Public research institutes and hospital laboratories clean up protein samples 96 at a time by passing them through small packed cartridges. By hand this takes most of a day, and results vary between operators. They need a benchtop liquid handling workstation that draws and dispenses a whole microplate at once, presses fresh cartridges on, ejects them hands-free and carries plates between positions. They buy by tender, so every rating will be tried at acceptance. Their own technicians must be able to swap the dispensing head and replace one failed channel.

The maker is a precision machine shop. Its deburring tumbler takes nothing longer than 300 mm, and its moulder does not run PEEK.

| Need | Target or limit |
|---|---|
| Volume | 300 a year |
| Works cost | under €16,000 |
| Channels | 96, on ANSI/SLAS 4 well positions (9 mm pitch) |
| Volume per channel | at least 200 µL |
| Liquid left after dispensing | at most 1 µL per channel |
| Liquid pressure | 15 bar, all channels together |
| Cartridge pressing force | 950 N, at any plate position |
| Plate positions | nine, ANSI/SLAS 1 footprint; one shaking, one heating and cooling |
| Plate carried | 0.5 kg |
| Horizontal speed | 500 mm/s |
| Liquids | aqueous buffers, dilute acids; organic solvents wanted |
| Size with guard, without leads and bench boxes | 750 wide, 600 deep, 950 mm high |
| Mass | at most 80 kg |
| Mains | 100 to 240 V |
| Sustained electrical load | 350 W |
| Open front | a finger entering stops all motion; at most 25 mm horizontal travel after the stop signal, also if the controller fails |

## Design

**Closing the 950 N loop**

The pressing force decides the frame. The head must press at every plate position, and its travel ends 347 mm in front of the rear rail. A plain cantilever arm would put 950 × 0.347 = 330 N·m on that rail. Across a 15 mm wide rail this is a couple of 22 kN, about all that two 11.4 kN blocks can give. A portal with a second beam over the front would work, but its legs and beam stand where the operator loads plates.

So the arm reaches forward from a rear arch, and a tie bar drops from its nose to a foot that runs on a rail under the deck's front edge. Pressing pulls the foot up against its block, and the block against its rail. The front takes at most 950 × 347/382 = 863 N. The bar's stem is 36 × 10 mm and stands 31 mm in front of the rail. If it takes the whole offset moment, it sees 863 × 31/600 = 45 MPa in bending and 2.4 MPa in tension. Five M3 screws join bar and foot. With no help from the block against tilting, each carries 863 × 26/(6 × 5) = 750 N, or 150 MPa. The price of the layout is a bar that travels in front of the plates.

Inside the head, the rail posts and the end plate carry the force up to the top plate, which bears on the mount. The end plate takes 950 × 70/127 = 524 N through two M3 screws at its top, or 52 MPa.

**One motor for three axes**

The cost limit favours one 100 W, 0.32 N·m servo for X, Y and Z. About 24 kg moves in X (estimate). A belt straight from a 24-tooth pulley would give 0.32/0.0115 = 28 N and need 0.4 s to reach 500 mm/s. A 12 mm ball screw of 10 mm lead gives 2π × 0.32/0.01 × 0.9 = 180 N and gets there in under 0.1 s, at 3000 rpm. With a root near 10 mm and 549 mm between bearings, the screw may turn at up to about 15.1 × 10⁷ × 10/549² = 5000 rpm, 80 % of its whirling speed.

Z has a 5 mm lead. Pressing needs 950 × 0.005/(2π × 0.9) = 0.84 N·m, which is 2.6 times the motor's rating, so it is a short push. The peak is 1070 N; a 10 mm lead would stop at 535 N. The Z screw stands 16 mm behind the array's centre, so the rails see only 950 × 16 = 15 N·m. Z, gripper lift and grip have power-off brakes. X and Y have none, so the arm can be pushed by hand.

**Ninety-six syringes at 15 bar**

A 2.3 mm bore has 4.15 mm² of area. Ninety-six of them at 1.5 N/mm² push back with 598 N, and seal drag adds perhaps 100 to 190 N. A frameless 0.3 N·m motor on a screw of 2 mm lead gives 840 N. A 3.2 mm bore would shorten the stroke but need 1158 N. With 2.3 mm, a 60 mm stroke moves 249 µL.

Each channel is a glass barrel potted into a moulded probe. The bore narrows as one cone to 0.4 mm, and the plunger's PTFE tip fills it with 0.005 mm of play all round. What stays is about π × 1.35 × 20.7 × 0.005 = 0.44 µL, plus 0.04 µL at the mouth.

At 28,800 a year the probes are moulded; only the thread and sealing cone are turned. Without PEEK the choice is PPSU, which some organic solvents craze.

**Cartridges off, plates across**

A separate ejector drive would cost another motor, so the gripper does both jobs. Its closed fingers push a sprung stripper plate down 20 mm. Each cartridge goes on with about 10 N. The lift's peak of 420 N, less 25 N for the springs, leaves 4 N for each of 96, which is too little. The plate's underside is therefore stepped by 0.8 mm, so that it meets 32 at a time, with 12 N each.

For plates, a brass pinion of 5 mm pitch radius drives two racks. The 0.25 N·m gear motor gives 25 N a finger, about 21 N after losses. At a friction of 0.2 the fingers hold 8.4 N. A 0.5 kg plate accelerated at 7.5 m/s² asks for 6.2 N.

**Cast, milled or folded**

A solid block for the arch would weigh about 60 kg, most of it turned to chips. At 300 a year and this cost limit, sand-cast A356 wins; die-casting tools would not pay back. It asks for 6 mm walls, 1° of draft and 3 mm of stock on the machined faces. The deck is milled from 28 mm 6061 plate, with pockets that leave an 8 mm skin. Arm and slides are milled 6061. Most covers are 1.5 mm 5052 sheet, cut and folded without dedicated tools. Outer pieces too long for the tumbler have their edges broken by a cutter. The shields are 6 mm laser-cut acrylic.

**A hand in the opening**

A 14 mm resolution light curtain covers the front between the lower and upper shields. Its plane lies 102 mm ahead of the arm's nose. With the posts close against the deck it would be 7 mm, and a fast hand could touch the nose before it stops. So two milled brackets reach 128 mm out from the deck and carry the posts. The side shields run forward to them, and a 118 mm deep sill closes the floor behind the lower shield, with its ends over a ledge on each bracket.

Curtain and stop button open two loops, which run straight to a stop input on each servo board. The boards then brake with full current, without waiting for the controller. At 535 N, X needs 0.5²/(2 × 22) = 6 mm; with current rise, about 10 mm is expected. Relays then cut the motor rail, whatever the controller does. They alone would not be enough: they may hold for 0.35 s, in which X runs 175 mm.

**Power and moving leads**

A bought 24 V, 350 W supply, one controller and six like servo boards sit in the arch behind a vented cover with a fan. Flat high-flex cables roll in loops from arch to arm, carriage, column and gripper, with a screwed clamp at both ends of each loop. Motors, rails, screws, curtain, shaker and thermal station are bought.

**Building and servicing it**

The deck takes its foot rail, then the arch with the X rail, then the risers. X drive, arm, Z unit, gripper and head follow. The tie bar goes on next, and a shim under the foot's block is thinned until X runs freely. Pads, electronics, the arch's covers and the guard come last.

The head slides in from the left on a dovetail, meets a floating plug, and is clamped by a lever and cam. With the stripper plate off, any one syringe unscrews downward. Its plunger, whose tip is sized to that probe, comes out upward, and only once the head's top plate and the plunger cap are off. The motor pulleys have no flanges, so belts slide off. The nose plate is glued over the tie bar's upper screws and must be peeled off to reach them.

**Check against the brief**

- Works cost: not costed; a priced parts list must show under €16,000 before release. Shared motors, the cast arch, folded covers, moulded probes and the gripper-driven stripper serve it at 300 a year.
- 96 channels at 9 mm: met, 12 × 8 probes.
- Volume: met, 249 µL against 200 µL.
- Liquid left: 0.48 µL by calculation against 1 µL, but about 0.9 µL at the worst tolerances, which is too close to call met. A plunger 0.1 mm high alone adds π × 1.35 × 20.7 × 0.0045 = 0.4 µL, so its height needs a tolerance, and the result is to be tested.
- 15 bar: not shown. Up to 790 N against 840 N leaves 6 %, on a guessed seal drag. This is to be tested; above 840 − 598 = 242 N of drag, W needs a stronger motor.
- 950 N at any position: met at the seven pads, with 1070 N peak, for short pushes only. Whether the bought shaker and thermal station bear it is to be tested.
- Nine positions: met, in nests of 128.6 × 86.3 mm for plates of at most 128.26 × 85.98 mm, with seven pads, a shaker and a thermal station, whose bought controller is a separate box.
- 0.5 kg plate: to be tested. Friction covers rated acceleration in X, 8.4 N against 6.2 N, but Z can start harder. With a plate, the controller must therefore hold Z and gripper lift together to 3 m/s² (not in the model yet), which with X asks for 0.5 × √(12.8² + 7.5²) = 7.4 N. A tall plate also tips on its grip points and may need a lower limit. A full-current stop in X asks for 0.5 × √(9.81² + 22²) = 12 N, so on the stop signal the grip's servo board squeezes a held plate with the motor's 0.5 N·m peak, which holds 16.8 N. Z and gripper lift, stopped on their way down, can ask for more: friction then slows the plate at 16.8/0.5 − 9.81 = 24 m/s², and from 330 mm/s it slips by about 0.33²/(2 × 24) = 2 mm, to be tested. No sensor sees the plate; finger position and motor current must tell.
- Hands-free ejection: to be tested.
- Head swap: to be tried by a technician. A lever and two pull pins free the head without tools, but its weight must still be worked out.
- Replacing one channel: to be tested with a technician. The syringe comes out from below, but its matched plunger means opening the head.
- 500 mm/s: met in X and Y, 10 mm × 3000/60.
- Liquids: met for aqueous buffers and dilute acids by PPSU, glass and PTFE, though the potting glue is still to be tested in them; missed for solvents that craze PPSU. Which of these must the buyer run? They would need dearer probes, turned from PEEK bar, and a glue for the glass that still seals at 15 bar in these solvents, to be tested.
- Size: met, 672 × 596 × 844 mm over posts and screw heads, against 750 × 600 × 950 mm.
- Mass: about 70 kg estimated; to be weighed.
- Mains: met, the supply takes 100 to 240 V AC.
- 350 W sustained: not shown. X, Y and W at their ratings take 24 × 14 = 336 W before the supply's losses, and the thermal station can add 12 × 12 = 144 W. The axes' duty must be capped to fit, then tested. It also relies on Z never pressing while X or Y move; peaks reach about 540 W for a tenth of a second.
- Stopping: about 10 mm expected against 25 mm, to be tested with the controller running and with it failed, as the servo boards brake without it. A hand at 2 m/s takes 102/2 = 51 ms from the curtain to the nose, and the whole stop, about 35 ms of it braking, must be measured to take less before release. That leaves curtain, hub and boards 16 ms to respond; if they need more, quicker ones must be chosen, as the depth has only 4 mm to spare. The risk assessment must settle both, and also a failed servo board, which still waits for the relays: X may then run 175 mm before it is braked, and 19 mm after. That misses the 25 mm; a monitor must be added that drops the relays within (25 − 19)/0.5 = 12 ms if a board doesn't brake, and only then, as sound boards need the rail to brake. Two ways past the curtain are still open: over the upper shield to the arm, and under the lower shield to the tie bar's foot. A roof and a skirt of clear sheet must close them before release; the size limits leave room for both.

design.py (build123d, millimetres) builds the pieces and their assembly, and ends with product, the parts list, where each made piece names the folder of its shop programs. Its other words: bodies: what moves as one, the first standing still; joins: how the copies of a body hold; joints: a tree, each at 0 in the pose drawn; stops: copies that meet at the end of a range; loops: pins that close a linkage; couples: gears, screws, belts and cables; followers: pushed along until they touch; springs: their two ends; cables: drawn only; order: each copy with the way it comes from, and how far; show: about six seconds of the product at work; along: threaded on before the wire is fixed; yearly: how many are made in a year; spec: the ratings, loads, sizes and flows of such a product; drives: what moves each axis; tools: tool points with their payload; unit: two parts of one bought reducer or screw; tolerances: datums, sizes and fits that matter, by piece. Part 1 of 6:

FILE: design.py
import functools
import itertools
import math
from collections import namedtuple

from build123d import *


# A pair is a span, from and to. The frame's pieces are drawn in the machine's coordinates, the arm's from the
# probe array's x, and all that hangs under the arm from the array's x and y. Heights are always from the bench.
HEAD_AT = (-4, -146)  # centre of the probe array
X_RANGE, Y_RANGE, Z_RANGE = (-191, 199), (-13, 217), (-115, 35)
W_STROKE, GRIPPER_STROKE, STRIPPER_STROKE = 60, 125, 20
FINGER_RANGE = (-3, 7)  # each finger, toward the middle
SHEET, PANEL, SHIELD, FLAP = 1.5, 2, 6, 4  # covers, brackets, clear shields, their small covers
LOCK_WASHER_T, NYLON_WASHER_T = 0.8, 1
RIBBONS, RIBBON_GAP = (1.05, 1.05, 1.05, 0.4, 0.4), 0.05  # thickness of the flat cables of Y, Z, W, gripper lift and grip, and the room between them
CLAMP, CLAMP_SLOT, CLAMP_SCREW_AT = (8, (-3.2, 9), 15.4), (4.4, 13.4), 5.6  # their clamps: along, through and across the cables

# Screws: pitch, clearance hole, counterbore
Thread = namedtuple("Thread", "pitch clear bore")
THREADS = {2: Thread(0.4, 2.4, 4.4), 2.5: Thread(0.45, 2.9, 5.2), 3: Thread(0.5, 3.4, 6.5), 4: Thread(0.7, 4.5, 7.5), 5: Thread(0.8, 5.5, 9.5), 6: Thread(1, 6.6, 11), 8: Thread(1.25, 9, 14.5)}
CAP, BUTTON, SUNK = "Cap screw", "Button screw", "Countersunk screw"
STANDARDS = {CAP: "ISO4762", BUTTON: "ISO7380", SUNK: "ISO10642"}
CAP_HEADS = {2: 3.8, 2.5: 4.5, 3: 5.5, 4: 7, 5: 8.5, 6: 10, 8: 13}
KEYS = {2: 1.5, 2.5: 2, 3: 2.5, 4: 3, 5: 4, 6: 5, 8: 6}
SEAT, SLIP, TIGHT = 0.01, 0.03, -0.02  # on a hole's diameter: bearing seat, dowel that slips, dowel that is pressed
DOWEL, DOWEL_DEPTH = (6, 16), 10
NIP = 0.5  # a pair of thrust bearings stands so far out of its seat, for the cap to clamp it

# Risers and deck
RISER_H = 146
RISER_X, RISER_Y, RISER_NOSE = (253, 289), (-219, -150), 22
RISER_POCKET, RISER_POCKET_Z = 22, (45, 134)
RISER_BOLTS_AT = (265, (-184, -162))
WEB_Y, WEB_Z, WEB_TAB, WEB_NOTCH = 180, (3, 144), 17, (310, 7)
DECK_X, DECK_Y, DECK_Z = (-321, 321), (-218, 221), (RISER_H, 174)
DECK_SKIN, DECK_RIB, DECK_CORNER_R = 8, 24, 0.5
REBATE_X, REBATE_Y, REBATE_Z = 250, -174, 162  # room under the front edge for the tie bar's guide
CORNER_Z = (159, 151)  # underside of the front and of the rear corners
COLUMNS, ROWS = (-186.7, 0, 186.7), (-155.6, -46.5, 62.6)
SHAKER_AT, THERMAL_AT = (COLUMNS[2], ROWS[0]), (COLUMNS[0], ROWS[1])
PADS_AT = [(x, y) for y in ROWS for x in COLUMNS if (x, y) not in (SHAKER_AT, THERMAL_AT)]
PAD, PAD_TAB = (133, 91, 30), 4
NEST = (128.6, 86.3)  # takes the largest ANSI/SLAS 1 microplate, 128.26 x 85.98
PAD_TABS_X, PAD_TABS_Y = (39, 49), (20, 34)
PAD_DOWELS, PAD_SLOT, STATION_BOLTS = 50, (7.5, 6.05), 61  # one dowel stands in a hole, the other in a slot
THERMAL_WELL, THERMAL_PLUG_AT = (112, 78), (-86, 175, 10)
SHAKER_BOX_AT, SHAKER_BOX = (-101, 238), (55, 58, 62)  # these three lie on the bench
HUB_AT, HUB_TURN, HUB, HUB_LID = (24, 246), 31, (125, 100, 48), 12
PENDANT_AT, PENDANT_TURN, PENDANT = (-432, -255), 78, (125, 66, 48)
PENDANT_SEAM, PENDANT_DRAFT = (3, 3.6), 4

# Arch
ARCH_X, ARCH_Y, ARCH_TOP = 321, (162, 221), 760
ARCH_WALL, ARCH_DRAFT = 6, 1
OPENING = ((274, 484, 42), (165, 448, 220))  # shoulder and brow of the opening, with their radii
LEG_FOOT, LEG_ROOF, ARCH_STOCK = 194, (468, 476), 3
LEG_X, LEG_BOLTS_Y = 298, (174, 208)
SHELF_Z, SHELF_SEAT_X, BELT_SLOT = (713, 735), (-316, 259.5), (249.5, 298)
SHOULDER_X, SHELF_NOTCH_X = (-292, 230.5), (36, 54)  # the X rail's shoulder, and the way of the cables
TROUGH_X, TROUGH_Z = -230, 722  # far end and floor of the trough that the X loop rolls in
EAR_X, EAR_Z = 322.5, 712
PORT_RIB, PORT_Z = (183, 189), 577
LAMP_AT, LAMP = (298, 637), (11, 42)
SWITCH_AT, SWITCH_CUT, SWITCH_SEAT = (192, 679), (22, 28.7), (28, 35, 4)
SWITCH_WALL, SWITCH_PAD, SWITCH_BACK = 3, (311.5, 659), (179, 45, 10)  # the wall that it snaps on; the pad cast behind it; floor, length and width of the recess that faces the pad
SWITCH_DEPTH, SWITCH_TABS, TAB, FLAG = 17, (7, 5.5), (6.3, 0.8, 8), (12, 9.5)  # its tabs, and the reach and depth of a receptacle's barrel
BARRIER_X, BARRIER_Z, CLIP_AT, CLIP_PEG = 283, (632, 655, 722), (214.5, 645), (8, 5)  # between the X pulley and the mains
REAR_SCREWS_AT = [(-313, 709), (0, 709), (313, 709), (186, 584), (176, 463), (-313, 478)]
MIDDLE_SCREW_Z = 456
TRAY_X, TRAY_Y, TRAY_Z = (-302, 164), 176, (482, 700)
TRAY_SCREWS_AT = [(-286, 602), (-66, 602), (140, 602), (-66, 494), (140, 494), (140, 685)]
PORT_SCREWS_AT, EARTH_AT = [(215, 602), (285, 602)], (250, 636)
BOSSES_AT = [*TRAY_SCREWS_AT, *PORT_SCREWS_AT, EARTH_AT]

# Covers of the arch
HOOD_X, HOOD_Y, HOOD_TOP = EAR_X + SHEET, (154, ARCH_Y[1] + SHEET), 838
HOOD_LIP, HOOD_SKIRT, HOOD_R = 786, 722, 8.5
HOOD_SIDE_SCREW, HOOD_REAR_SCREW = (189, 752), (305, 728)
REAR_COVER_Z = (450, 471, 716)
VENT, VENT_D = 6.5, 4.2
FAN_AT, SIDE_VENT_AT = (123.5, 648.5), (-290.5, 543.5)

# Electronics
SUPPLY, SUPPLY_AT, SUPPLY_HOLES = (215, 115, 30), (-187, 539), (75, 25)
SERVO_BOARD, CONTROLLER, HEAD_BOARD = (60, 90), (150, 100), (44, 66)
BOARD, BOARD_EDGE, STANDOFF = 1.6, 4, 8
FAN_DEPTH = 15  # the X motor's plug lies before it
SERVO_BOARDS_AT = [(-267 + 64 * k, 655) for k in range(6)]
CONTROLLER_AT, POWER_PEGS_AT = (35, 546), ((-71.47, -59.13), -9.68)  # pegs of the Mega-Fit plug
INLET_AT, INLET_CUT, JACK_AT, JACK_CUT = (288, 200), (32, 27.5), (208, 200), (14.7, 16.4)
Socket = namedtuple("Socket", "at size thread pitch flats")
SOCKETS, SOCKET_DEPTH = {"Shaker": Socket((231, 210), 8, 10, 0.75, 13), "Pump": Socket((231, 190), 8, 10, 0.75, 13), "Safety": Socket((254, 200), 12, 16, 1.5, 19)}, 12

# Guard
POST_Z = (142, 844)
POST_X, POST_Y, POST_WALL = (288, 336), (-358, -314), 12
POST_FLANGE, POST_LIP = (316, 324), -340
FRONT_SHIELD_X, UPPER_SHIELD_Z, LOWER_SHIELD_Z = 328, (647, 843), (142, 187, 197)
UPPER_SCREWS_Z, LOWER_SCREWS_Z, FRONT_SCREW_X = (701, 791), (155.5, 180.5), 310
SIDE_SCREW_Y, SIDE_SCREWS_Z = -327, (204, 408.5, 614, 819.5)
SIDE_SHIELD_Y, SIDE_SHIELD_Z = (-339.5, 160, 223), (160, 844)
NOTCH, SIDE_NOTCHES, SIDE_FLAP_Z = 58, (-152, -42, 68), 232
REAR_SHIELD_X, REAR_SHIELD_Z, REAR_NOTCHES, REAR_FLAP_Z = 285, (165, 474), (-189, 0, 189), 238
FLAP_SIZE, FLAP_SCREWS, FLAP_EDGE = (74, 83), 32, 9
SILL_X, SILL_Y, SILL_Z, SILL_SLOTS = 286, (POST_Y[0] + SHIELD, -234), 166, (50, 11)
BRACKET_X, BRACKET_Y, BRACKET_Z = (298, POST_FLANGE[0]), (POST_Y[0] + POST_WALL, -185), (POST_Z[0], 184)
BRACKET_SCREWS_Z, BRACKET_HOLE = (158, 176), ((-203, 150), 4.2)
REAR_BLOCK_X, REAR_BLOCK_Y, REAR_BLOCK_SCREWS_Z, SPARE_HOLES_Z = 266, 196, (180, 190), (226, 236)
CURTAIN_X, CURTAIN_Y, CURTAIN_Z = (291, POST_FLANGE[0]), (-345.5, -322), (185, 672)  # its plane is 102 ahead of the arm's nose
CURTAIN_FIELD, CURTAIN_SCREWS_Z, CURTAIN_CAP = (LOWER_SHIELD_Z[1], 653), (235, 580), (45, 1.5, 4)  # a cap's length, wall and bars

# Profile rails: rail's width, height and hole pitch, screw, depth of its head; block's height, gap, width, length, holes, thread depth; weights
Rail = namedtuple("Rail", "size width height pitch screw sink top gap block_w block_l holes deep per_metre grams kn")
RAIL_15 = Rail("15", 15, 15, 60, 4, 5.3, 28, 4.3, 34, 61.4, (26, 26), 5, 1450, 180, 11.4)
MINI_15 = Rail("miniature 15", 15, 10, 40, 3, 4.5, 16, 4, 32, 42.1, (20, 25), 4, 1060, 59, 4.61)
MINI_12 = Rail("miniature 12", 12, 8, 25, 3, 4.5, 13, 3, 27, 34.7, (15, 20), 3.5, 650, 34, 2.84)
MINI_9 = Rail("miniature 9", 9, 6.5, 20, 3, 3.5, 10, 2, 20, 28.9, (10, 15), 3.5, 380, 16, 1.86)

# Screw drive of X, Y and Z, along its own z from the screw's shoulder
SCREW_D, JOURNAL, END_D = 12, (10, 25), 8
LEADS = {"X": 10, "Y": 10, "Z": 5}  # 500 mm/s at 3000 rpm; X loads a rotor of 0.05 kg cm2 with 12 times its inertia, Y with 8
THREAD_LENGTHS = {"X": 537, "Y": 286, "Z": 207}
BELT_CENTRES = {"X": 120, "Y": 45, "Z": 45}
NUT_D, NUT_FLANGE, NUT_L, NUT_HOLES = 24, (40, 30, 10), 20, 11.3
FIXED_BEARING, FLOATING_BEARING, W_BEARING = (10, 15.1, 26, 8), (8, 12.5, 22, 7), (8, 12.5, 22, 7)  # bore, inner ring, outside, width
BLOCK_W, BLOCK_BASE, BLOCK_TOP, BLOCK_BOLTS = 48, 25, 19, 18.5
FIXED_SPAN, FLOATING_SPAN = (-3, 16), (-9, 3)
NUT_BRACKET_W, NUT_BRACKET_BOLTS, Y_NUT_FOOT_W, Y_NUT_BOLTS = 46, 17.5, 30, 9
PLATE_SPAN, PLATE_SCREWS_AT = (16, 21), 12
MOTOR_W, MOTOR_PILOT, MOTOR_HOLES, MOTOR_L, BRAKE_L = 40, 30, 16.26, 85, 35  # 40 mm servo flange, 46 mm bolt circle
PULLEY_OD, PULLEY_TEETH, PULLEY_HUB, PULLEY_L, PULLEY_FLANGE, BELT_W = 22.16, 24, 7.5, 20.2, 1.2, 9  # HTD 3M
MOTOR_SOCKET = (7, 18, 3)  # keyed and latched, for the plug of the axis's cables
SENSOR_L, Y_SENSOR_L = 30, 16
SHOULDER = (3.5, 2.5)  # width and height of the edge that a master rail lies against

# X axis
X_RAIL_AT, X_RAIL_L, X_BLOCKS = (-31, 188), 532, (-68, 6)
X_SCREW_AT, X_SENSOR_AT = (236, 192, 806), (-280, 202)
CARRIAGE_X, CARRIAGE_Y, CARRIAGE_Z = (-98, 33), (152, 216), (763, 781)
X_NUT_X, PEDESTAL_T = -39, 12
BUFFER, BUFFER_SEAT, BUFFER_Y, BUFFER_DEPTHS = (14, 14), 16, 184, (9.5, 6)  # each has 3.5 of stroke or more, and room to bulge in its seat
X_GUARD_X, X_GUARD_Y = (236, 319), (163, 216)
X_LOOP_X, X_LOOP_Y, X_LOOP_APEX, ARM_CABLE_AT = (41, 33), 212.2, -100, (25, 779.5)  # the cables rise through the shelf and the carriage, and pass the back plate
CABLE_WAY_X, CABLE_LIE, CABLE_DIP_Y = ARM_CABLE_AT[0] - 9, 2.5, (156, 169)  # the side of their way, their middle over the carriage, and where they dip under the top cover's lip

# Arm
ARM_MID = -24
BEAMS_X, BEAM_T, BEAM_Y, BEAM_Z = (-96, 48), 16, (-220, CARRIAGE_Y[0]), (742, 834)
BACK_Y, BACK_Z = (140, CARRIAGE_Y[0]), (730, 832)
Y_RAIL_Y, Y_RAIL_L, Y_BLOCKS = -41, 350, (-35, 38)
Y_SCREW_AT, Y_NUT_Y, Y_SENSOR_AT = (-63, 77, 767), -26, (103, 790)  # the pulleys end 18 before the back plate, so the belt slides off
Y_BUFFER, Y_BUFFER_SEAT, Y_BUFFER_AT = (10, 8), (11.5, 4), -18  # each has 2.5 of stroke or more; their seats in the tie bar, and the place on the bearing block
Y_LOOP_Y, Y_LOOP_Z, Y_LOOP_APEX = (110, -55), (820, 748), -205  # clamps on the right beam, and heights of the loop's two legs
BEAM_WINDOWS, Y_GUARD_X, Y_GUARD_Y, Y_GUARD_Z = (-108, -34, 40), (-87, -41.5, -27), 99, (744, 831)
ARM_COVER_W, ARM_COVER_Z, ARM_COVER_R, COVER_POST = 183, (712, 843), 14, 10
ARM_COVER_SCREWS = ((-205, 141), 775)
TIE_Y, TIE_W, TIE_FOOT_W, NOSE_W, NOSE_Z = (-230, BEAM_Y[0]), 36, 52, 186, (697, 843)
NOSE_RIM, NOSE_TIP = 1.7, 645
TIE_END_Z, TIE_SCREWS_AT = 141.5, ((-21, -12, 0, 12, 21), 147.5)
FOOT_RAIL_Y, FOOT_RAIL_L, FOOT_Z, FOOT_UPSTAND = -194, 440, (138, RISER_H - SHEET, 156), 9

# Y carriage and Z column
Y_PLATE_X, Y_PLATE_Y, Y_PLATE_Z = (-111.5, 64.5), (-56.5, 79.5), (713.5, 726)
Z_COVER_X, Z_COVER_Z, Z_COVER_R, Z_COVER_END = (-113, 62), (557, 725), 24, 53
Z_COVER_NOTCH = (-43, 33, 575)
INNER_GAP, INNER_COVER_Z, INNER_SCREW_AT = 3.5, (530, 675), (-36, 545)
INNER_NOTCH = (8, 3)  # in its top edge, under each screw head of the Y carriage, so that the bumpers end Z's rise
Z_SCREW_AT, Z_NUT_Z = (0, 16, 792), 735
BRIDGE_X, BRIDGE_Y = (24.5, 31.5), (-8, 38)
CHANNEL_X, CHANNEL_LIPS, CHANNEL_Y, CHANNEL_Z = (35, 43), (42, 54), (66, 75), (577, Y_PLATE_Z[0])
CHANNEL_CHAMFER = 3  # where the inner cover's corner passes it
COLUMN_X, COLUMN_Y, COLUMN_Z, RIB_TOP = (21, 30), (-4, 41, 53), (538, 795), 670
Z_RAILS_X, Z_RAIL_Z, Z_RAIL_L, Z_BLOCKS, Z_SENSOR_AT = (-20.5, 16.5), 670, 250, (598, 660), (48, 590)
Z_STOP, Z_STOP_Z = (8, 20), 787  # pin and its height on the column
Z_LOOP_Y, Z_LOOP_Z, CLAMP_POST = (-10.5, -43.5), (563, 645, 669), 30  # the loop's two legs; its bottom, its clamp and the way through the gripper's frame
MOUNT_Z, MOUNT_LUG_Z, MOUNT_WELL_X, MOUNT_CABLE_X = (519, 538), 552, (-94, -50), -38
LEVER_AT, LEVER, LEVER_LEAN, LEVER_SWING, LEVER_PIN = (19, 526.5), (51, 14, 10), 40, 55, 8.8
MOUNT_BOSS_Y, MOUNT_SLOT_AT, MOUNT_SLOT = (11, 50), (0, 525.5), (12, 5, 3)  # where the mount shows through the inner cover, and the slot beside the lever
SMALL_PIN, LEVER_PIN_DEPTH, CROSS_PIN, CROSS_PIN_Z, WAVE_WASHER = (3, 12), 8.5, (3, 14), 6.5, (8.2, 14, 0.6)
CAM_BORES, CAM_PLAY, CAM_CLIP = (10 + SEAT, 8 + SEAT), 0.05, (7, 14, 0.9)  # in the mount and in the lever; the clip's groove, outside and thickness
CAM_PIN, CAM_THROW, CAM_PAST = 4.5, 2.7, 4  # the eccentric, and the degrees that it stands past its top when locked
LOCK_X, LOCK_RELIEF, LOCK_TAKE_UP = -12, 0.5, 0.4  # the link rises so far after the jaw has met the gib
LOCK_LINK_X, LOCK_LINK_Y, LOCK_LINK_TOP = (LOCK_X - 5, LOCK_X + 5), (14, 23.3, 26), 535
LOCK_JAW_X, LOCK_JAW_Y, LOCK_JAW_Z = (LOCK_X - 8, LOCK_X + 8), 10.5, (505, 514, 518.2)  # its back; its underside, the springs' seat and its top
LOCK_SPRING = (6.2, 12.5, 5.65)  # seven disc springs in series, 7 high when free: 410 N unlocked, 570 N locked

# Head
HEAD_X, HEAD_Y, HEAD_Z = (-110, 59.5), (-57, 48), (339, MOUNT_Z[0] - 0.3)  # of the covers; the top plate bears on the mount
HEAD_MID = sum(HEAD_Y) / 2
END_PLATE_X, FINGER_CUT = (55, HEAD_X[1]), (-44, -21, 361)
PANEL_SCREWS = ((-101, -25, 49), 511)
LEFT_SCREWS = ((-48, 41), 503)
GRIP, GRIP_Z, GRIP_SCREWS = (54, 9.5), (372, 418), (32, 398)
TOP_PLATE_Z, RECESS_X, RECESS_W, RECESS_Z = 495, -52, 90, 503.5
DOVETAIL_X, DOVETAIL_W, DOVETAIL_Z, DOVETAIL_NECK, DOVETAIL_LEAD = (RECESS_X, 45), 66, (504, 513), 6, (10, 3)
GIB_X, RETAINER_AT = (-42, 18), (28, 509)
PLUG_X, PLUG_Z, PLUG_HOLES = -45, 511, 16.65  # D-sub 15 shell
FLOAT_BUSH, PLUG_FLOAT, PLUG_FUNNEL = ((2.6, 3.4, 6.5), (1.1, 1.5)), 0.6, 0.8  # the bush's diameters and heights; the plug's play and lead-in, each way
BOARD_WELL_X, BOARD_WELL_W, BOARD_WELL_Z, LID_T = (-105, -57), 72, (499, 504), 3
LEAD_SLOT_X, LEAD_SLOT_W = (-104.5, -96.5), 22  # through the top plate and the head board
PROBE_PITCH, PROBE_COUNT, PROBE_TIP = 9, (12, 8), 311  # ANSI/SLAS 4 well positions
PROBE_FLANGE, PROBE_THREAD = 40.5, (7, 0.75, 7)  # height of the flange's back; diameter, pitch and length of the thread
PROBE_CONE = (1.4, 3, 10.5)  # tip, root and length of the cone that a cartridge seals on; the tip's wall is 0.5
PROBE_BORE, PLUNGER_TIP = 0.4, 0.3  # at the tip, from where it widens as one cone to the glass; and where the plunger ends in it
PLUNGER_PLAY = 0.005  # round its cone, which is sized in the probe
GLASS, GLASS_Z = (4, 2.3), (332, 403)  # 250 uL in 60 mm
BLOCK_X, BLOCK_Y, BLOCK_Z = (-55, END_PLATE_X[0]), 40, (PROBE_TIP + PROBE_FLANGE, 404)
RETAINER_T, DRIVE_PLATE_Z, PLUNGER_HEAD, PLUNGER_TOP, CAP_T = 3, (416, 424), (3.4, 3), 423.8, 3
W_AT, NOSE_Y, NOSE_UNDER, STATOR_Z, W_SCREW_TOP, W_CAP_T = -83, 23, 357, 380, 493, 5
W_BEARING_Z, ENCODER_Z, W_SENSOR_AT = NOSE_UNDER - NIP, NOSE_UNDER - NIP - W_CAP_T, (-92.5, -30)
DISC_BORE, DISC_SCREW, DISC_SCREW_Z = 4, (2, 3), -4  # the encoder's disc, and the set screw in its hub
STATOR, ROTOR, END_TURNS = (40, 25.5, 24), (24.7, 17, 26), 3.6
POST_W_X, POST_W_T, W_RAIL_X, W_RAIL_Z, W_RAIL_L, W_BLOCKS = 29, 8, -70, 426, 137, (373, 417)
SMALL_NUT_D, SMALL_NUT_FLANGE, SMALL_NUT_L, SMALL_NUT_HOLES = 14, (27, 18, 4), 12, (9.1, 5.25)
CHEEK_T, W_STOPS_AT, W_STOP_L = 3, (-45, 18), 16
CHEEK_PIN, CHEEK_PINS_X, CHEEK_SCREWS_X = (3, 10), 45, (-36, 0, 36)
STRIPPER_Z, STRIPPER_Y, STRIPPER_EAR = (339, 345), 39, (5, 48)
STRIPPER_STEP = 0.8  # the plate meets a third of the cartridges at a time
STRIPPER_POSTS_AT, STRIPPER_POST_D, SPRING_Z = (45, 27), 4, (365, 401)
SPRING = (0.5, 5.3, 24, 46)  # wire, outside, active coils, free length
BOX_PINS_AT = (27, 36.5)

# Gripper
GRIPPER_X, GRIPPER_Y, GRIPPER_Z, GRIPPER_STEP, GRIPPER_R = (64, 106), 55.5, (358, 797), 672, 10
GRIPPER_SCREWS_Z, GRIPPER_LIP = (530, 607), 777
FRAME_X, FRAME_Z = (70, 77), (486, GRIPPER_LIP - 1)
SLIDE_X, SLIDE_W, SLIDE_Z, FORK, FORK_RIB_X = (90, 100), 30, (373, 709), (24, 37, 483), 80
LIFT_RAIL_L, LIFT_BLOCKS, LIFT_AT = 225, (504, 556), (91, 33)
LUG_Z, LIFT_BRACKET_Z, LIFT_MOTOR, LIFT_THREAD, LIFT_SOCKET_DOWN = (664, 680), (700, 710), (26, 80, 17), 170, 8
LIFT_STOP, LIFT_STOP_Y, LIFT_BUMPER_AT, LIFT_SENSOR_AT = (5, 16), 18, (16.5, 696.5), (30, 668)
LIFT_LOOP_Y, LIFT_LOOP_Z, SLIDE_EAR = -19.5, (700, 788, 703), (94, -29, 697)  # the loop's moving leg; its clamp on the frame, its top and its clamp on the slide
BASE_X, BASE_Y, BASE_Z, SLEEVE_TOP = (64, 102), 50, (365, SLIDE_Z[0]), 485
PINION_X, MODULE, PINION_TEETH, PINION_Z, PINION_HUB = 81, 0.5, 20, (346, 354), (8.5, 8)
GEAR_MOTOR, GRIP_SENSOR_Y = (22, 80, 15), -42
PITCH_R, RACK_GAPS = MODULE * PINION_TEETH / 2, (-7, 4)
JAW_Z, JAW_BLOCK_Y, JAW_RAILS_X, JAW_RAIL_L, JAW_STOP = (346, 355), -30, 10.4, 95, (48, 359)
JAW_BODY_W, RACK_BACK, FINGER_BOLTS, FINGER_DOWELS = 41, 10, 6.5, 15
FINGER_X, FINGER_Y, FINGER_Z, FINGER_BLADE = (-40, 102), (-55.5, -50.5), (343, JAW_Z[1]), (25, 339)
STUDS_AT, STUD_L, STUD_REACH = ((-28, 12), 342.5), 10, 4  # they close to 79 and open to 99
GUARD_Y, GUARD_Z, GUARD_SCREW_Z, GUARD_LUG = 22, (335, 357), 350, ((96.2, BASE_X[1]), 6.5, 345)


LEFT, RIGHT, FRONT, BACK, DOWN, UP = (Vector(v) for v in ((-1, 0, 0), (1, 0, 0), (0, -1, 0), (0, 1, 0), (0, 0, -1), (0, 0, 1)))
AXES = {"x": (Plane.YZ, RIGHT), "y": (Plane.XZ, BACK), "z": (Plane.XY, UP)}
ARM, TOOL = Pos(HEAD_AT[0], 0), Pos(*HEAD_AT)


def both(half, about=0):
    return (about - half, about + half)


def mid(span):
    return (span[0] + span[-1]) / 2


def grid(*values):
    """All points with these x, y and z; each is one number or several."""
    return list(itertools.product(*(v if isinstance(v, (tuple, list)) else (v,) for v in values)))


def seat(at, up, along=None):
    """The place whose z points along up."""
    return Plane(at, along or (BACK if abs(Vector(up).X) > 0.5 else RIGHT), up).location


def outline(*corners):
    """A closed sketch through corners (u, v), or (u, v, radius) where they are round."""
    with BuildSketch(mode=Mode.PRIVATE) as sketch:
        with BuildLine():
            ends = []
            for before, corner, after in zip(corners[-1:] + corners[:-1], corners, corners[1:] + corners[:1]):
                at, radius = Vector(corner[:2]), corner[2] if len(corner) > 2 else 0
                back, on = (Vector(before[:2]) - at).normalized(), (Vector(after[:2]) - at).normalized()
                reach = radius / math.tan(math.radians(back.get_angle(on)) / 2)
                ends.append((at + back * reach, at + on * reach))
                if radius:
                    TangentArc(*ends[-1], tangent=-back)
            for (_, start), (end, _) in zip(ends, ends[1:] + ends[:1]):
                if (end - start).length > 1e-6:
                    Line(start, end)
        make_face()
    return sketch.face()


def rect(u, v, radius=0):
    return outline((u[0], v[0], radius), (u[1], v[0], radius), (u[1], v[1], radius), (u[0], v[1], radius))


def oblong(at, size, radius=0):
    return rect(both(size[0] / 2, at[0]), both(size[1] / 2, at[1]), radius)


def disc(at, d):
    return Pos(*at) * Face(Wire.make_circle(d / 2))


def mirrored(*corners, about=0):
    """The corners, followed by their mirror images in u."""
    return (*corners, *((2 * about - c[0], *c[1:]) for c in reversed(corners) if c[0] != about))


def strip(thickness, *corners):
    """Section of a sheet that is bent at corners (u, v, inside radius); it lies to the left of their line."""
    ways = [(Vector(b[:2]) - Vector(a[:2])).normalized() for a, b in zip(corners, corners[1:])]
    near, far = [], []
    for corner, a, b in zip(corners, ways[:1] + ways, ways + ways[-1:]):
        radius, turn = corner[2] if len(corner) > 2 else 0, a.cross(b).Z
        across = Vector(corner[:2]) + UP.cross(a + b) * (thickness / (1 + a.dot(b)))
        near.append((*corner[:2], radius + thickness * (turn > 0.01)))
        far.append((across.X, across.Y, radius + thickness * (turn < -0.01)))
    return outline(*near, *reversed(far))


def prism(axis, span, *sketches, mode=Mode.ADD):
    """Extrudes sketches over a span of one axis; they are drawn on the other two, in the order x, y, z."""
    plane, way = AXES[axis]
    return extrude([Pos(way * span[0]) * (plane * sketch) for sketch in sketches], span[1] - span[0], way, mode=mode)


def cut(axis, span, *sketches):
    prism(axis, span, *sketches, mode=Mode.SUBTRACT)


def trim(axis, span, sketch):
    prism(axis, span, sketch, mode=Mode.INTERSECT)


def turned(*corners, mode=Mode.ADD):
    """Revolves an outline of (radius, z) about z."""
    return revolve(Plane.XZ * outline(*corners), Axis.Z, mode=mode)


def hexagon(flats):
    return outline(*((flats / math.sqrt(3) * math.cos(k * math.pi / 3), flats / math.sqrt(3) * math.sin(k * math.pi / 3)) for k in range(6)))


def holes(points, way, *steps, start=0, point=False, angle=140):
    """Stepped holes from each point along a way; a step is (diameter, depth), or (diameter, depth, diameter at its end)."""
    corners, depth = [(0, start)], start
    for d, end, *taper in steps:
        corners += [c for c in ((d / 2, depth), ((taper or [d])[0] / 2, end)) if c != corners[-1]]
        depth = end
    corners.append((0, depth + point * corners[-1][0] / math.tan(math.radians(angle / 2))))
    with BuildPart(mode=Mode.PRIVATE) as drill:
        turned(*corners)
    with Locations(*(seat(p, way) for p in points)):
        add(drill.part, mode=Mode.SUBTRACT)


def bearing_seat(at, way, d, depth, *beyond):
    holes([at], way, (d + SEAT + 1, 0.5, d + SEAT), (d + SEAT, depth), *beyond)


FRAMES = {"frame": Location(), "arm": ARM}
SCREW_SETS = []


class Screws:
    """Like screws: the way they point, where their heads bear, and how much they clamp. Without a body it is only a pattern."""

    def __init__(self, body, kind, d, length, grip, way, heads):
        self.body, self.kind, self.d, self.length, self.grip, self.way = body, kind, d, length, grip, way
        self.heads, self.name = [Vector(head) for head in heads], f"{kind} M{d:g}x{length:g}"
        if body:
            first = sum(len(other.heads) for other in SCREW_SETS if other.name == self.name)
            self.copies = [f"{self.name}-{first + k + 1}" for k in range(len(heads))]
            SCREW_SETS.append(self)

    def at(self, body, *places):
        way = (places[0] * Pos(self.way)).position - places[0].position
        return Screws(body, self.kind, self.d, self.length, self.grip, way, [(place * Pos(head)).position for place in places for head in self.heads])


def clear(screws, sink=0):
    """Clearance holes, counterbored or countersunk for the head."""
    thread, head = THREADS[screws.d], 2.24 * screws.d + 0.1
    if screws.kind == SUNK:
        hole = max(thread.clear, round(head - 4 * screws.grip / 3, 1))  # a third of a thin sheet stays plain
        holes(screws.heads, screws.way, (head, (head - hole) / 2, hole), (hole, screws.grip))
    else:
        holes(screws.heads, screws.way, *([(thread.bore, 0)] if sink else []), (thread.clear, screws.grip), start=-sink)


def tapped(points, way, d, length, through=0, start=0):
    """Tapped holes for a screw that goes in by length: blind, with room for the tap, or through a wall."""
    pitch = THREADS[d].pitch
    if through:
        holes(points, way, (d, start + through), start=start)
    else:
        holes(points, way, (d, start + length + 2 * pitch), (d - pitch, start + length + 4 * pitch), start=start, point=True)


def tap(screws, through=0):
    tapped(screws.heads, screws.way, screws.d, screws.length - screws.grip, through, screws.grip)


Pins = namedtuple("Pins", "body piece at way")  # a round and a diamond pin: the piece that they are pressed into, their places on its face, and the way they point


def pin_seats(pins):
    along = (Vector(pins.at[1]) - Vector(pins.at[0])).normalized()
    return [seat(Vector(at) - pins.way * DOWEL_DEPTH, pins.way, along) for at in pins.at]


def press_holes(points, way):
    holes(points, way, (DOWEL[0] + TIGHT, DOWEL_DEPTH), (DOWEL[0] - 0.2, DOWEL_DEPTH + 1.5), point=True)


def slip_holes(points, way, through=0):
    depth = DOWEL[1] - DOWEL_DEPTH + 1
    holes(points, way, *([(DOWEL[0] + SLIP, through)] if through else [(DOWEL[0] + SLIP, depth), (DOWEL[0] - 0.15, depth + 1.5)]), point=not through)


def rail_holes(rail, length):
    count = int((length - 10) // rail.pitch) + 1
    return [(k - (count - 1) / 2) * rail.pitch for k in range(count)]


def rail_screws(body, rail, length, screw_length, places):
    grip = rail.height - rail.sink
    return Screws(None, CAP, rail.screw, screw_length, grip, DOWN, grid(rail_holes(rail, length), 0, grip)).at(body, *places)


def block_screws(body, rail, screw_length, places, kind=CAP, grip=0):
    grip = grip or screw_length - math.floor(rail.deep - 0.5)
    return Screws(None, kind, rail.screw, screw_length, grip, DOWN, grid(both(rail.holes[0] / 2), both(rail.holes[1] / 2), rail.top + grip)).at(body, *places)


def board_holes(size, at=(0, 0)):
    return grid(both(size[0] / 2 - BOARD_EDGE, at[0]), both(size[1] / 2 - BOARD_EDGE, at[1]))


def on_y(points, y):
    return [(x, y, z) for x, z in points]


def sides(body, kind, d, length, grip, x, y, z, about=0):
    """The same screws from the left and from the right."""
    return [Screws(body, kind, d, length, grip, way, grid(about - way.X * x, y, z)) for way in (RIGHT, LEFT)]


def faces(body, kind, d, length, grip, x, ys, z):
    """The same screws from the front and from the back."""
    return [Screws(body, kind, d, length, grip, way, grid(x, y, z)) for way, y in zip((BACK, FRONT), ys)]


# Where the rails, blocks and drives sit
X_RAIL = seat((*X_RAIL_AT, SHELF_Z[1]), UP, RIGHT)
X_BLOCK_SEATS = [seat((x, X_RAIL_AT[1], SHELF_Z[1]), UP, RIGHT) for x in X_BLOCKS]
FOOT_SEAT = seat((0, FOOT_RAIL_Y, REBATE_Z), DOWN, RIGHT)
Y_RAILS = [seat((x, Y_RAIL_Y, BEAM_Z[0]), DOWN, BACK) for x in BEAMS_X]
Y_BLOCK_SEATS = [seat(at, DOWN, BACK) for at in grid(BEAMS_X, Y_BLOCKS, BEAM_Z[0])]
Z_RAILS = [seat((x, COLUMN_Y[2], Z_RAIL_Z), BACK, UP) for x in Z_RAILS_X]
Z_BLOCK_SEATS = [seat(at, BACK, UP) for at in grid(Z_RAILS_X, COLUMN_Y[2], Z_BLOCKS)]
W_RAILS = [seat((W_RAIL_X, way.Y * (NOSE_Y + POST_W_T), W_RAIL_Z), way, UP) for way in (FRONT, BACK)]
W_BLOCK_SEATS = [[rail * Pos(z - W_RAIL_Z, 0) for z in W_BLOCKS] for rail in W_RAILS]
LIFT_RAIL = seat((SLIDE_X[0], 0, SLIDE_Z[1] - LIFT_RAIL_L / 2), LEFT, UP)
LIFT_BLOCK_SEATS = [seat((SLIDE_X[0], 0, z), LEFT, UP) for z in LIFT_BLOCKS]
JAWS = [Location(), Pos(PINION_X, 0) * Rot(Z=180) * Pos(-PINION_X, 0)]
JAW_RAILS = [seat((x, 0, BASE_Z[0]), DOWN, BACK) for x in both(JAW_RAILS_X, PINION_X)]
JAW_BLOCKS = [rail * Pos(JAW_BLOCK_Y, 0) for rail in JAW_RAILS]
DRIVES = {"X": seat(X_SCREW_AT, RIGHT, BACK), "Y": seat(Y_SCREW_AT, BACK, UP), "Z": seat(Z_SCREW_AT, UP, LEFT)}
MOTOR_TURNS = {"X": Rot(Z=-90), "Y": Location(), "Z": Rot(Z=90)}
PLATES = {axis: DRIVES[axis] * MOTOR_TURNS[axis] for axis in DRIVES}
MOTORS = {axis: PLATES[axis] * Pos(BELT_CENTRES[axis], 0, PLATE_SPAN[0]) for axis in DRIVES}
FAR_ENDS = {axis: DRIVES[axis] * Pos(0, 0, -THREAD_LENGTHS[axis]) for axis in DRIVES}
NUTS = {"X": seat((X_NUT_X, *X_SCREW_AT[1:]), RIGHT, BACK), "Y": seat((Y_SCREW_AT[0], Y_NUT_Y, Y_SCREW_AT[2]), BACK, LEFT), "Z": seat((*Z_SCREW_AT[:2], Z_NUT_Z), DOWN, RIGHT)}
Y_NUT_BASE, Y_PLATE_T = Y_SCREW_AT[2] - Y_PLATE_Z[1], Y_PLATE_Z[1] - Y_PLATE_Z[0]
Y_BUFFERS_AT = grid(BEAMS_X, TIE_Y[1], mid(Y_PLATE_Z))
PEDESTAL_H = X_SCREW_AT[2] - BLOCK_BASE - SHELF_Z[1]
PEDESTALS = [Pos(x, X_SCREW_AT[1], SHELF_Z[1]) for x in (X_SCREW_AT[0] + mid(FIXED_SPAN), X_SCREW_AT[0] - THREAD_LENGTHS["X"] + mid(FLOATING_SPAN))]
W_NUT, LIFT_NUT = seat((W_AT, 0, DRIVE_PLATE_Z[0]), UP, BACK), seat((*LIFT_AT, LUG_Z[1]), DOWN, BACK)
PROBES = grid(*([PROBE_PITCH * (k - (n - 1) / 2) for k in range(n)] for n in PROBE_COUNT))
STRIPPER_POSTS = grid(both(STRIPPER_POSTS_AT[0]), both(STRIPPER_POSTS_AT[1]))
BOX_PINS = grid(both(BOX_PINS_AT[0]), both(BOX_PINS_AT[1]))
GIBS = [Pos(mid(GIB_X), HEAD_MID) * Rot(Z=turn) for turn in (0, 180)]
HEAD_BOARD_AT = (mid(BOARD_WELL_X), HEAD_MID)
INNER_X, INNER_Y = (Z_COVER_X[0] + INNER_GAP, Z_COVER_X[1] - INNER_GAP), (Y_PLATE_Y[0] - SHEET + INNER_GAP, Y_PLATE_Y[1] + SHEET - INNER_GAP)
LEVER_SEAT = seat((INNER_X[0], *LEVER_AT), LEFT, (0, -math.sin(math.radians(LEVER_LEAN)), -math.cos(math.radians(LEVER_LEAN))))
LEVER_STOP = LEVER_SEAT * Rot(Z=LEVER_SWING / 2) * Pos(LEVER_PIN, 0)
CAM_AT = tuple(Vector(-CAM_THROW, 0).rotate(Axis.Z, -LEVER_LEAN - CAM_PAST))[:2]  # of the eccentric, on the cam
CAM_CENTRE, CAM_OPEN = ((LEVER_SEAT * Rot(Z=turn) * Pos(*CAM_AT)).position for turn in (0, LEVER_SWING))
LOCK_LIFT, LOCK_SPRING_AT = round(CAM_CENTRE.Z - CAM_OPEN.Z, 2), (LOCK_X, LEVER_AT[0], LOCK_JAW_Z[1] - LOCK_SPRING[2])
CAM_Z = [INNER_X[0] - x for x in (LOCK_LINK_X[1] + 1, LOCK_LINK_X[0] - 0.2, MOUNT_WELL_X[0], INNER_X[0] + 0.5)]  # along the cam: its end, its shoulder, the wall that its clip bears on, and its step
Z_STOPS_AT = [(mid(Z_RAILS_X), COLUMN_Y[1], Z_STOP_Z), (mid(Z_RAILS_X), CHANNEL_Y[1], Z_STOP_Z + Z_RANGE[0] - 2 - Z_STOP[0])]  # they meet 2 past the range
LIFT_STOP_AT = (FRAME_X[0], LIFT_STOP_Y, LUG_Z[0] - GRIPPER_STROKE - 1 - LIFT_STOP[0] / 2)
W_STOPS = grid(W_STOPS_AT[0], both(W_STOPS_AT[1]))
CHEEK_DOWELS_AT = grid(both(CHEEK_PINS_X), mid(DRIVE_PLATE_Z))
CHEEK_STOPS_AT = list(zip(both((MINI_9.block_w + CHEEK_PIN[0]) / 2, W_RAIL_X), W_BLOCKS))  # on the side of each block that the plungers' moment presses
FINGER_PINS_AT = grid(both(FINGER_DOWELS, PINION_X), FINGER_Y[0], mid(JAW_Z))
PAD_PIN_AT = [(x + dx, y, DECK_Z[1]) for x, y in PADS_AT for dx in both(PAD_DOWELS)]
LEG_PIN_AT = grid(both(LEG_X), mid(LEG_BOLTS_Y), DECK_Z[1])
DOWELS_AT = PAD_PIN_AT + LEG_PIN_AT[:1]  # the other leg stands on a diamond pin
SIDE_FLAPS = [seat((way.X * (POST_FLANGE[1] + SHIELD), y, SIDE_FLAP_Z), way, UP.cross(way)) * Rot(Z=180 * (way == LEFT and y == SIDE_NOTCHES[0])) for way in (LEFT, RIGHT) for y in SIDE_NOTCHES]
REAR_FLAPS = [seat((x, HOOD_Y[1] + SHIELD, REAR_FLAP_Z), BACK, LEFT) * Rot(Z=180 * (x == 0)) for x in REAR_NOTCHES]
BOARD_POSTS_AT = [hole for at in SERVO_BOARDS_AT for hole in board_holes(SERVO_BOARD, at)] + board_holes(CONTROLLER, CONTROLLER_AT)
RISERS = [Location(), Rot(Z=180)]
SWITCH = seat((ARCH_X - SWITCH_SEAT[2], *SWITCH_AT), RIGHT, UP)
RECEPTACLES = [SWITCH * Pos(u, v, -SWITCH_DEPTH) * Rot(Z=180 * (u < 0)) for u, v in grid(*(both(half) for half in SWITCH_TABS))]
HUB_SEAT, PENDANT_SEAT = Pos(*HUB_AT) * Rot(Z=HUB_TURN), Pos(*PENDANT_AT) * Rot(Z=PENDANT_TURN)

# From the carriage to the dovetail, each bolted joint is pinned
PINS = {
    "back plate": Pins("arm", "X carriage", grid((-60, 0), CARRIAGE_Y[0], mid(CARRIAGE_Z)), FRONT),
    **{name: Pins("arm", "Arm back plate", grid(x - way.X * BEAM_T / 2, mid(BACK_Y), (761, 807)), way) for name, x, way in zip(("left beam", "right beam"), BEAMS_X, (LEFT, RIGHT))},
    "channel": Pins("carriage", "Y carriage", grid(both(26), mid(CHANNEL_Y), Y_PLATE_Z[0]), DOWN),
    "column": Pins("column", "Head mount", [(-20, mid(COLUMN_Y[1:]), MOUNT_Z[1]), (mid(COLUMN_X), mid(COLUMN_Y[:2]), MOUNT_Z[1])], UP),
    "dovetail": Pins("column", "Head mount", grid(both(25), HEAD_MID - 17, MOUNT_Z[0]), DOWN),
}

# A screwed clamp holds the flat cables at both ends of each loop
RIBBON_X, CLAMP_WALL_Y = BEAMS_X[1] - BEAM_T / 2 - CLAMP[2] / 2, X_LOOP_Y - CLAMP[2] / 2
CLAMPS = {
    "shelf": ("frame", seat((X_LOOP_X[0], X_LOOP_Y, TROUGH_Z - CLAMP[0] / 2 - 1), BACK, UP)),
    "X carriage": ("arm", seat((X_LOOP_X[1], X_LOOP_Y, CARRIAGE_Z[0] + 7), BACK, DOWN)),
    **{name: ("arm", seat((RIBBON_X, y, Y_LOOP_Z[0]), LEFT, FRONT)) for name, y in zip(("beam's root", "beam"), Y_LOOP_Y)},
    "Y carriage": ("carriage", seat((RIBBON_X, Z_LOOP_Y[0], Y_PLATE_Z[0] - CLAMP[0] / 2), RIGHT, UP)),
    "post": ("column", seat((RIBBON_X, Z_LOOP_Y[1], Z_LOOP_Z[1]), LEFT, DOWN)),
    "gripper frame": ("column", seat((FRAME_X[1] + CLAMP[2] / 2, Z_LOOP_Y[1], LIFT_LOOP_Z[0]), RIGHT, UP)),
    "slide": ("gripper", seat((SLIDE_EAR[0] - CLAMP[2] / 2, LIFT_LOOP_Y, LIFT_LOOP_Z[2]), LEFT, DOWN)),
}
CLAMP_POST_AT = (FRAME_X[0], Z_LOOP_Y[1] - CLAMP_SCREW_AT, Z_LOOP_Z[1])
EDGE_SCREW = Screws(None, CAP, 3, 20, 12, DOWN, [(0, CLAMP_SCREW_AT, 12 - CLAMP[2] / 2)])
END_SCREW = Screws(None, CAP, 3, 16, CLAMP[0], RIGHT, [(-CLAMP[0] / 2, CLAMP_SCREW_AT, 0)])
CLAMP_SCREWS = {name: (END_SCREW if body == "carriage" else EDGE_SCREW).at(body, place) for name, (body, place) in CLAMPS.items()}

# Screws of the frame
ARCH_BOLTS = Screws("frame", CAP, 8, 30, 16, UP, grid(both(LEG_X), LEG_BOLTS_Y, DECK_Z[1] - 16))
RISER_BOLT = Screws(None, CAP, 6, 25, RISER_H - RISER_POCKET_Z[1], UP, grid(*RISER_BOLTS_AT, RISER_POCKET_Z[1]))
RISER_BOLTS = Screws("frame", CAP, 6, 25, RISER_BOLT.grip, UP, [(sx * p.X, sy * p.Y, p.Z) for p in RISER_BOLT.heads for sx, sy in grid(both(1), both(1))])
WEB_SCREW = Screws(None, BUTTON, 4, 10, PANEL, LEFT, grid(RISER_X[1] + PANEL, both(WEB_Y + 11), (WEB_Z[0] + 10, WEB_Z[1] - 20)))
WEB_SCREWS = [WEB_SCREW.at("frame", riser) for riser in RISERS]
PAD_SCREW = Screws(None, SUNK, 6, 40, PAD[2], DOWN, [(0, 0, PAD[2])])

PAD_SCREWS = PAD_SCREW.at("frame", *(Pos(*at, DECK_Z[1]) for at in PADS_AT))
STATION_SCREWS = Screws("frame", CAP, 4, 35, DECK_Z[1] - DECK_Z[0], UP, [(x + dx, y, DECK_Z[0]) for x, y in (SHAKER_AT, THERMAL_AT) for dx in both(STATION_BOLTS)])
FOOT_RAIL_SCREWS = rail_screws("frame", MINI_15, FOOT_RAIL_L, 12, [FOOT_SEAT])
X_RAIL_SCREWS = rail_screws("frame", RAIL_15, X_RAIL_L, 20, [X_RAIL])
PEDESTAL_SCREW = Screws(None, CAP, 5, 25, 15, DOWN, grid(0, both(8), 15))
PEDESTAL_SCREWS = PEDESTAL_SCREW.at("frame", *PEDESTALS)
SUPPLY_SCREWS = Screws("frame", BUTTON, 4, 5, PANEL, BACK, grid(both(SUPPLY_HOLES[0], SUPPLY_AT[0]), TRAY_Y, both(SUPPLY_HOLES[1], SUPPLY_AT[1])))
BOARD_SCREWS = Screws("frame", BUTTON, 3, 6, BOARD, FRONT, on_y(BOARD_POSTS_AT, TRAY_Y + STANDOFF + BOARD))
TRAY_SCREWS = Screws("frame", BUTTON, 4, 8, PANEL, FRONT, on_y(TRAY_SCREWS_AT, TRAY_Y + PANEL))
PORT_SCREWS = Screws("frame", BUTTON, 4, 8, PANEL, FRONT, on_y(PORT_SCREWS_AT, TRAY_Y + PANEL))
EARTH_SCREW = Screws("frame", BUTTON, 4, 8, LOCK_WASHER_T + 1, FRONT, on_y([EARTH_AT], TRAY_Y + LOCK_WASHER_T + 1))
FAN_SCREWS = Screws("frame", BUTTON, 4, 8, SHEET, FRONT, grid(both(5.5 * VENT, FAN_AT[0]), HOOD_Y[1], both(5.5 * VENT, FAN_AT[1])))
REAR_SCREWS = Screws("frame", BUTTON, 4, 10, SHEET + LOCK_WASHER_T, FRONT, on_y(REAR_SCREWS_AT, HOOD_Y[1] + LOCK_WASHER_T))
HOOD_SCREWS = Screws("frame", BUTTON, 4, 10, SHEET + LOCK_WASHER_T, FRONT, grid(both(HOOD_REAR_SCREW[0]), HOOD_Y[1] + LOCK_WASHER_T, HOOD_REAR_SCREW[1]))

# Screws of the guard, from the left and from the right
BRACKET_SCREWS = [Screws("frame", CAP, 5, 16, 5, DOWN, grid(side * mid(BRACKET_X), (-207, -193), DECK_Z[1] + 5)) for side in both(1)]
POST_SCREWS = sides("frame", SUNK, 5, 20, POST_FLANGE[1] - POST_FLANGE[0], POST_FLANGE[1], mid((BRACKET_Y[0], POST_Y[1])), BRACKET_SCREWS_Z)
CURTAIN_SCREWS = sides("frame", SUNK, 4, 16, POST_FLANGE[1] - POST_FLANGE[0], POST_FLANGE[1], SIDE_SCREW_Y, CURTAIN_SCREWS_Z)
SIDE_SCREWS = sides("frame", BUTTON, 4, 12, SHIELD, POST_FLANGE[1] + SHIELD, SIDE_SCREW_Y, SIDE_SCREWS_Z)
EAR_SCREWS = sides("frame", BUTTON, 4, 16, SHIELD + SHEET, HOOD_X + SHIELD, *HOOD_SIDE_SCREW)
UPPER_SCREWS, LOWER_SCREWS = ([Screws("frame", BUTTON, 5, 12, SHIELD + NYLON_WASHER_T, BACK, grid(side * FRONT_SCREW_X, POST_Y[0] - NYLON_WASHER_T, z)) for side in both(1)] for z in (UPPER_SCREWS_Z, LOWER_SCREWS_Z))
FLAP_SCREW = Screws(None, BUTTON, 3, 10, FLAP, DOWN, grid((-FLAP_SCREWS, 0, FLAP_SCREWS), 0, FLAP))
FLAP_SETS = [FLAP_SCREW.at("frame", *flaps) for flaps in (SIDE_FLAPS[:3], SIDE_FLAPS[3:], REAR_FLAPS)]
REAR_BLOCK_BOLT = Screws(None, CAP, 5, 25, 16, DOWN, [(0, REAR_BLOCK_Y + 7, DECK_Z[1] + 16)])
REAR_BLOCK_SCREW = Screws(None, BUTTON, 4, 12, SHIELD, FRONT, grid(0, HOOD_Y[1] + SHIELD, REAR_BLOCK_SCREWS_Z))
REAR_BLOCK_BOLTS, REAR_BLOCK_SCREWS = (screws.at("frame", *(Pos(x, 0) for x in both(REAR_BLOCK_X))) for screws in (REAR_BLOCK_BOLT, REAR_BLOCK_SCREW))
MIDDLE_SCREW = Screws("frame", BUTTON, 4, 16, SHIELD + SHEET, FRONT, [(0, HOOD_Y[1] + SHIELD, MIDDLE_SCREW_Z)])

# Screws of the three screw drives
HOLDERS, RIDERS = {"X": "frame", "Y": "arm", "Z": "carriage"}, {"X": "arm", "Y": "carriage", "Z": "column"}
FIXED_BOLT, FLOATING_BOLT = (Screws(None, CAP, 5, 55, BLOCK_TOP + BLOCK_BASE, FRONT, grid(both(BLOCK_BOLTS), BLOCK_TOP, mid(span))) for span in (FIXED_SPAN, FLOATING_SPAN))
PLATE_SCREW = Screws(None, CAP, 4, 12, PLATE_SPAN[1] - PLATE_SPAN[0], DOWN, grid(both(PLATE_SCREWS_AT), both(PLATE_SCREWS_AT), PLATE_SPAN[1]))
MOTOR_SCREW = Screws(None, CAP, 4, 12, PLATE_SCREW.grip, DOWN, grid(both(MOTOR_HOLES), both(MOTOR_HOLES), PLATE_SCREW.grip))
NUT_SCREW = Screws(None, CAP, 4, 20, NUT_FLANGE[2], UP, grid(both(NUT_HOLES), both(NUT_HOLES), -NUT_FLANGE[2]))
NUT_BOLT = Screws(None, CAP, 5, 55, BLOCK_TOP + BLOCK_BASE, FRONT, grid(both(NUT_BRACKET_BOLTS), BLOCK_TOP, NUT_L / 2))
Y_NUT_BOLT = Screws(None, CAP, 5, 25, Y_PLATE_T, BACK, grid(both(Y_NUT_BOLTS), -Y_NUT_BASE - Y_PLATE_T, NUT_L / 2))
GUARDED_BOLT = Screws(None, CAP, 5, FIXED_BOLT.length, FIXED_BOLT.grip + SHEET, FRONT, [head + BACK * SHEET for head in FIXED_BOLT.heads])
FIXED_BOLTS = {axis: bolt.at(HOLDERS[axis], DRIVES[axis]) for axis, bolt in zip("XY", (GUARDED_BOLT, FIXED_BOLT))}
FLOATING_BOLTS = {axis: FLOATING_BOLT.at(HOLDERS[axis], FAR_ENDS[axis]) for axis in "XY"}
PLATE_SCREWS = {axis: PLATE_SCREW.at(HOLDERS[axis], DRIVES[axis]) for axis in DRIVES}
MOTOR_SCREWS = {axis: MOTOR_SCREW.at(HOLDERS[axis], MOTORS[axis]) for axis in DRIVES}
NUT_SCREWS = {axis: NUT_SCREW.at(RIDERS[axis], NUTS[axis]) for axis in DRIVES}
NUT_BOLTS = {axis: (Y_NUT_BOLT if axis == "Y" else NUT_BOLT).at(RIDERS[axis], NUTS[axis]) for axis in DRIVES}

# Screws of the arm
X_BLOCK_SCREWS = block_screws("arm", RAIL_15, 16, X_BLOCK_SEATS)
BACK_BOLTS = Screws("arm", CAP, 6, 16, 5.5, BACK, grid((-76, -44, -12, 12), BACK_Y[1] - 5.5, mid(CARRIAGE_Z)))
BEAM_OUT = BEAMS_X[1] + BEAM_T / 2 - ARM_MID
BEAM_BOLTS = sides("arm", CAP, 5, 25, BEAM_T, BEAM_OUT, mid(BACK_Y), (752, 792, 822), ARM_MID)
Y_RAIL_SCREWS = [rail_screws("arm", MINI_15, Y_RAIL_L, 12, [rail]) for rail in Y_RAILS]
NOSE_BOLTS = Screws("arm", SUNK, 5, 20, TIE_Y[1] - TIE_Y[0], BACK, grid(BEAMS_X, TIE_Y[0], (758, 820)))
ARM_SCREWS = sides("arm", BUTTON, 3, 6, SHEET, ARM_COVER_W / 2, *ARM_COVER_SCREWS, ARM_MID)
FOOT_BLOCK_SCREWS = block_screws("arm", MINI_15, 8, [FOOT_SEAT])
FOOT_SCREWS = Screws("arm", SUNK, 3, 16, TIE_Y[1] - TIE_Y[0], BACK, grid(TIE_SCREWS_AT[0], TIE_Y[0], TIE_SCREWS_AT[1]))
Y_GUARD_SCREWS = Screws("arm", BUTTON, 3, 6, SHEET, BACK, grid(Y_GUARD_X[2] - 5, BACK_Y[0] - SHEET, both(30, mid(Y_GUARD_Z))))

# Screws of the Y carriage and the Z column
Y_BLOCK_SCREWS = block_screws("carriage", MINI_15, 16, Y_BLOCK_SEATS, grip=Y_PLATE_T)
BRIDGE_SCREWS = Screws("carriage", CAP, 4, 20, Y_PLATE_T, UP, grid(both(mid(BRIDGE_X)), both(16, mid(BRIDGE_Y)) + (mid(BRIDGE_Y),), Y_PLATE_Z[0]))
CHANNEL_SCREWS = Screws("carriage", CAP, 4, 16, 7.5, DOWN, [(x, y, Y_PLATE_Z[0] + 7.5) for x, y in [(x, y + 5) for x, y in zip(both(mid(CHANNEL_X)), CHANNEL_LIPS)] + grid((-39, -13, 13, 39), mid(CHANNEL_Y))])
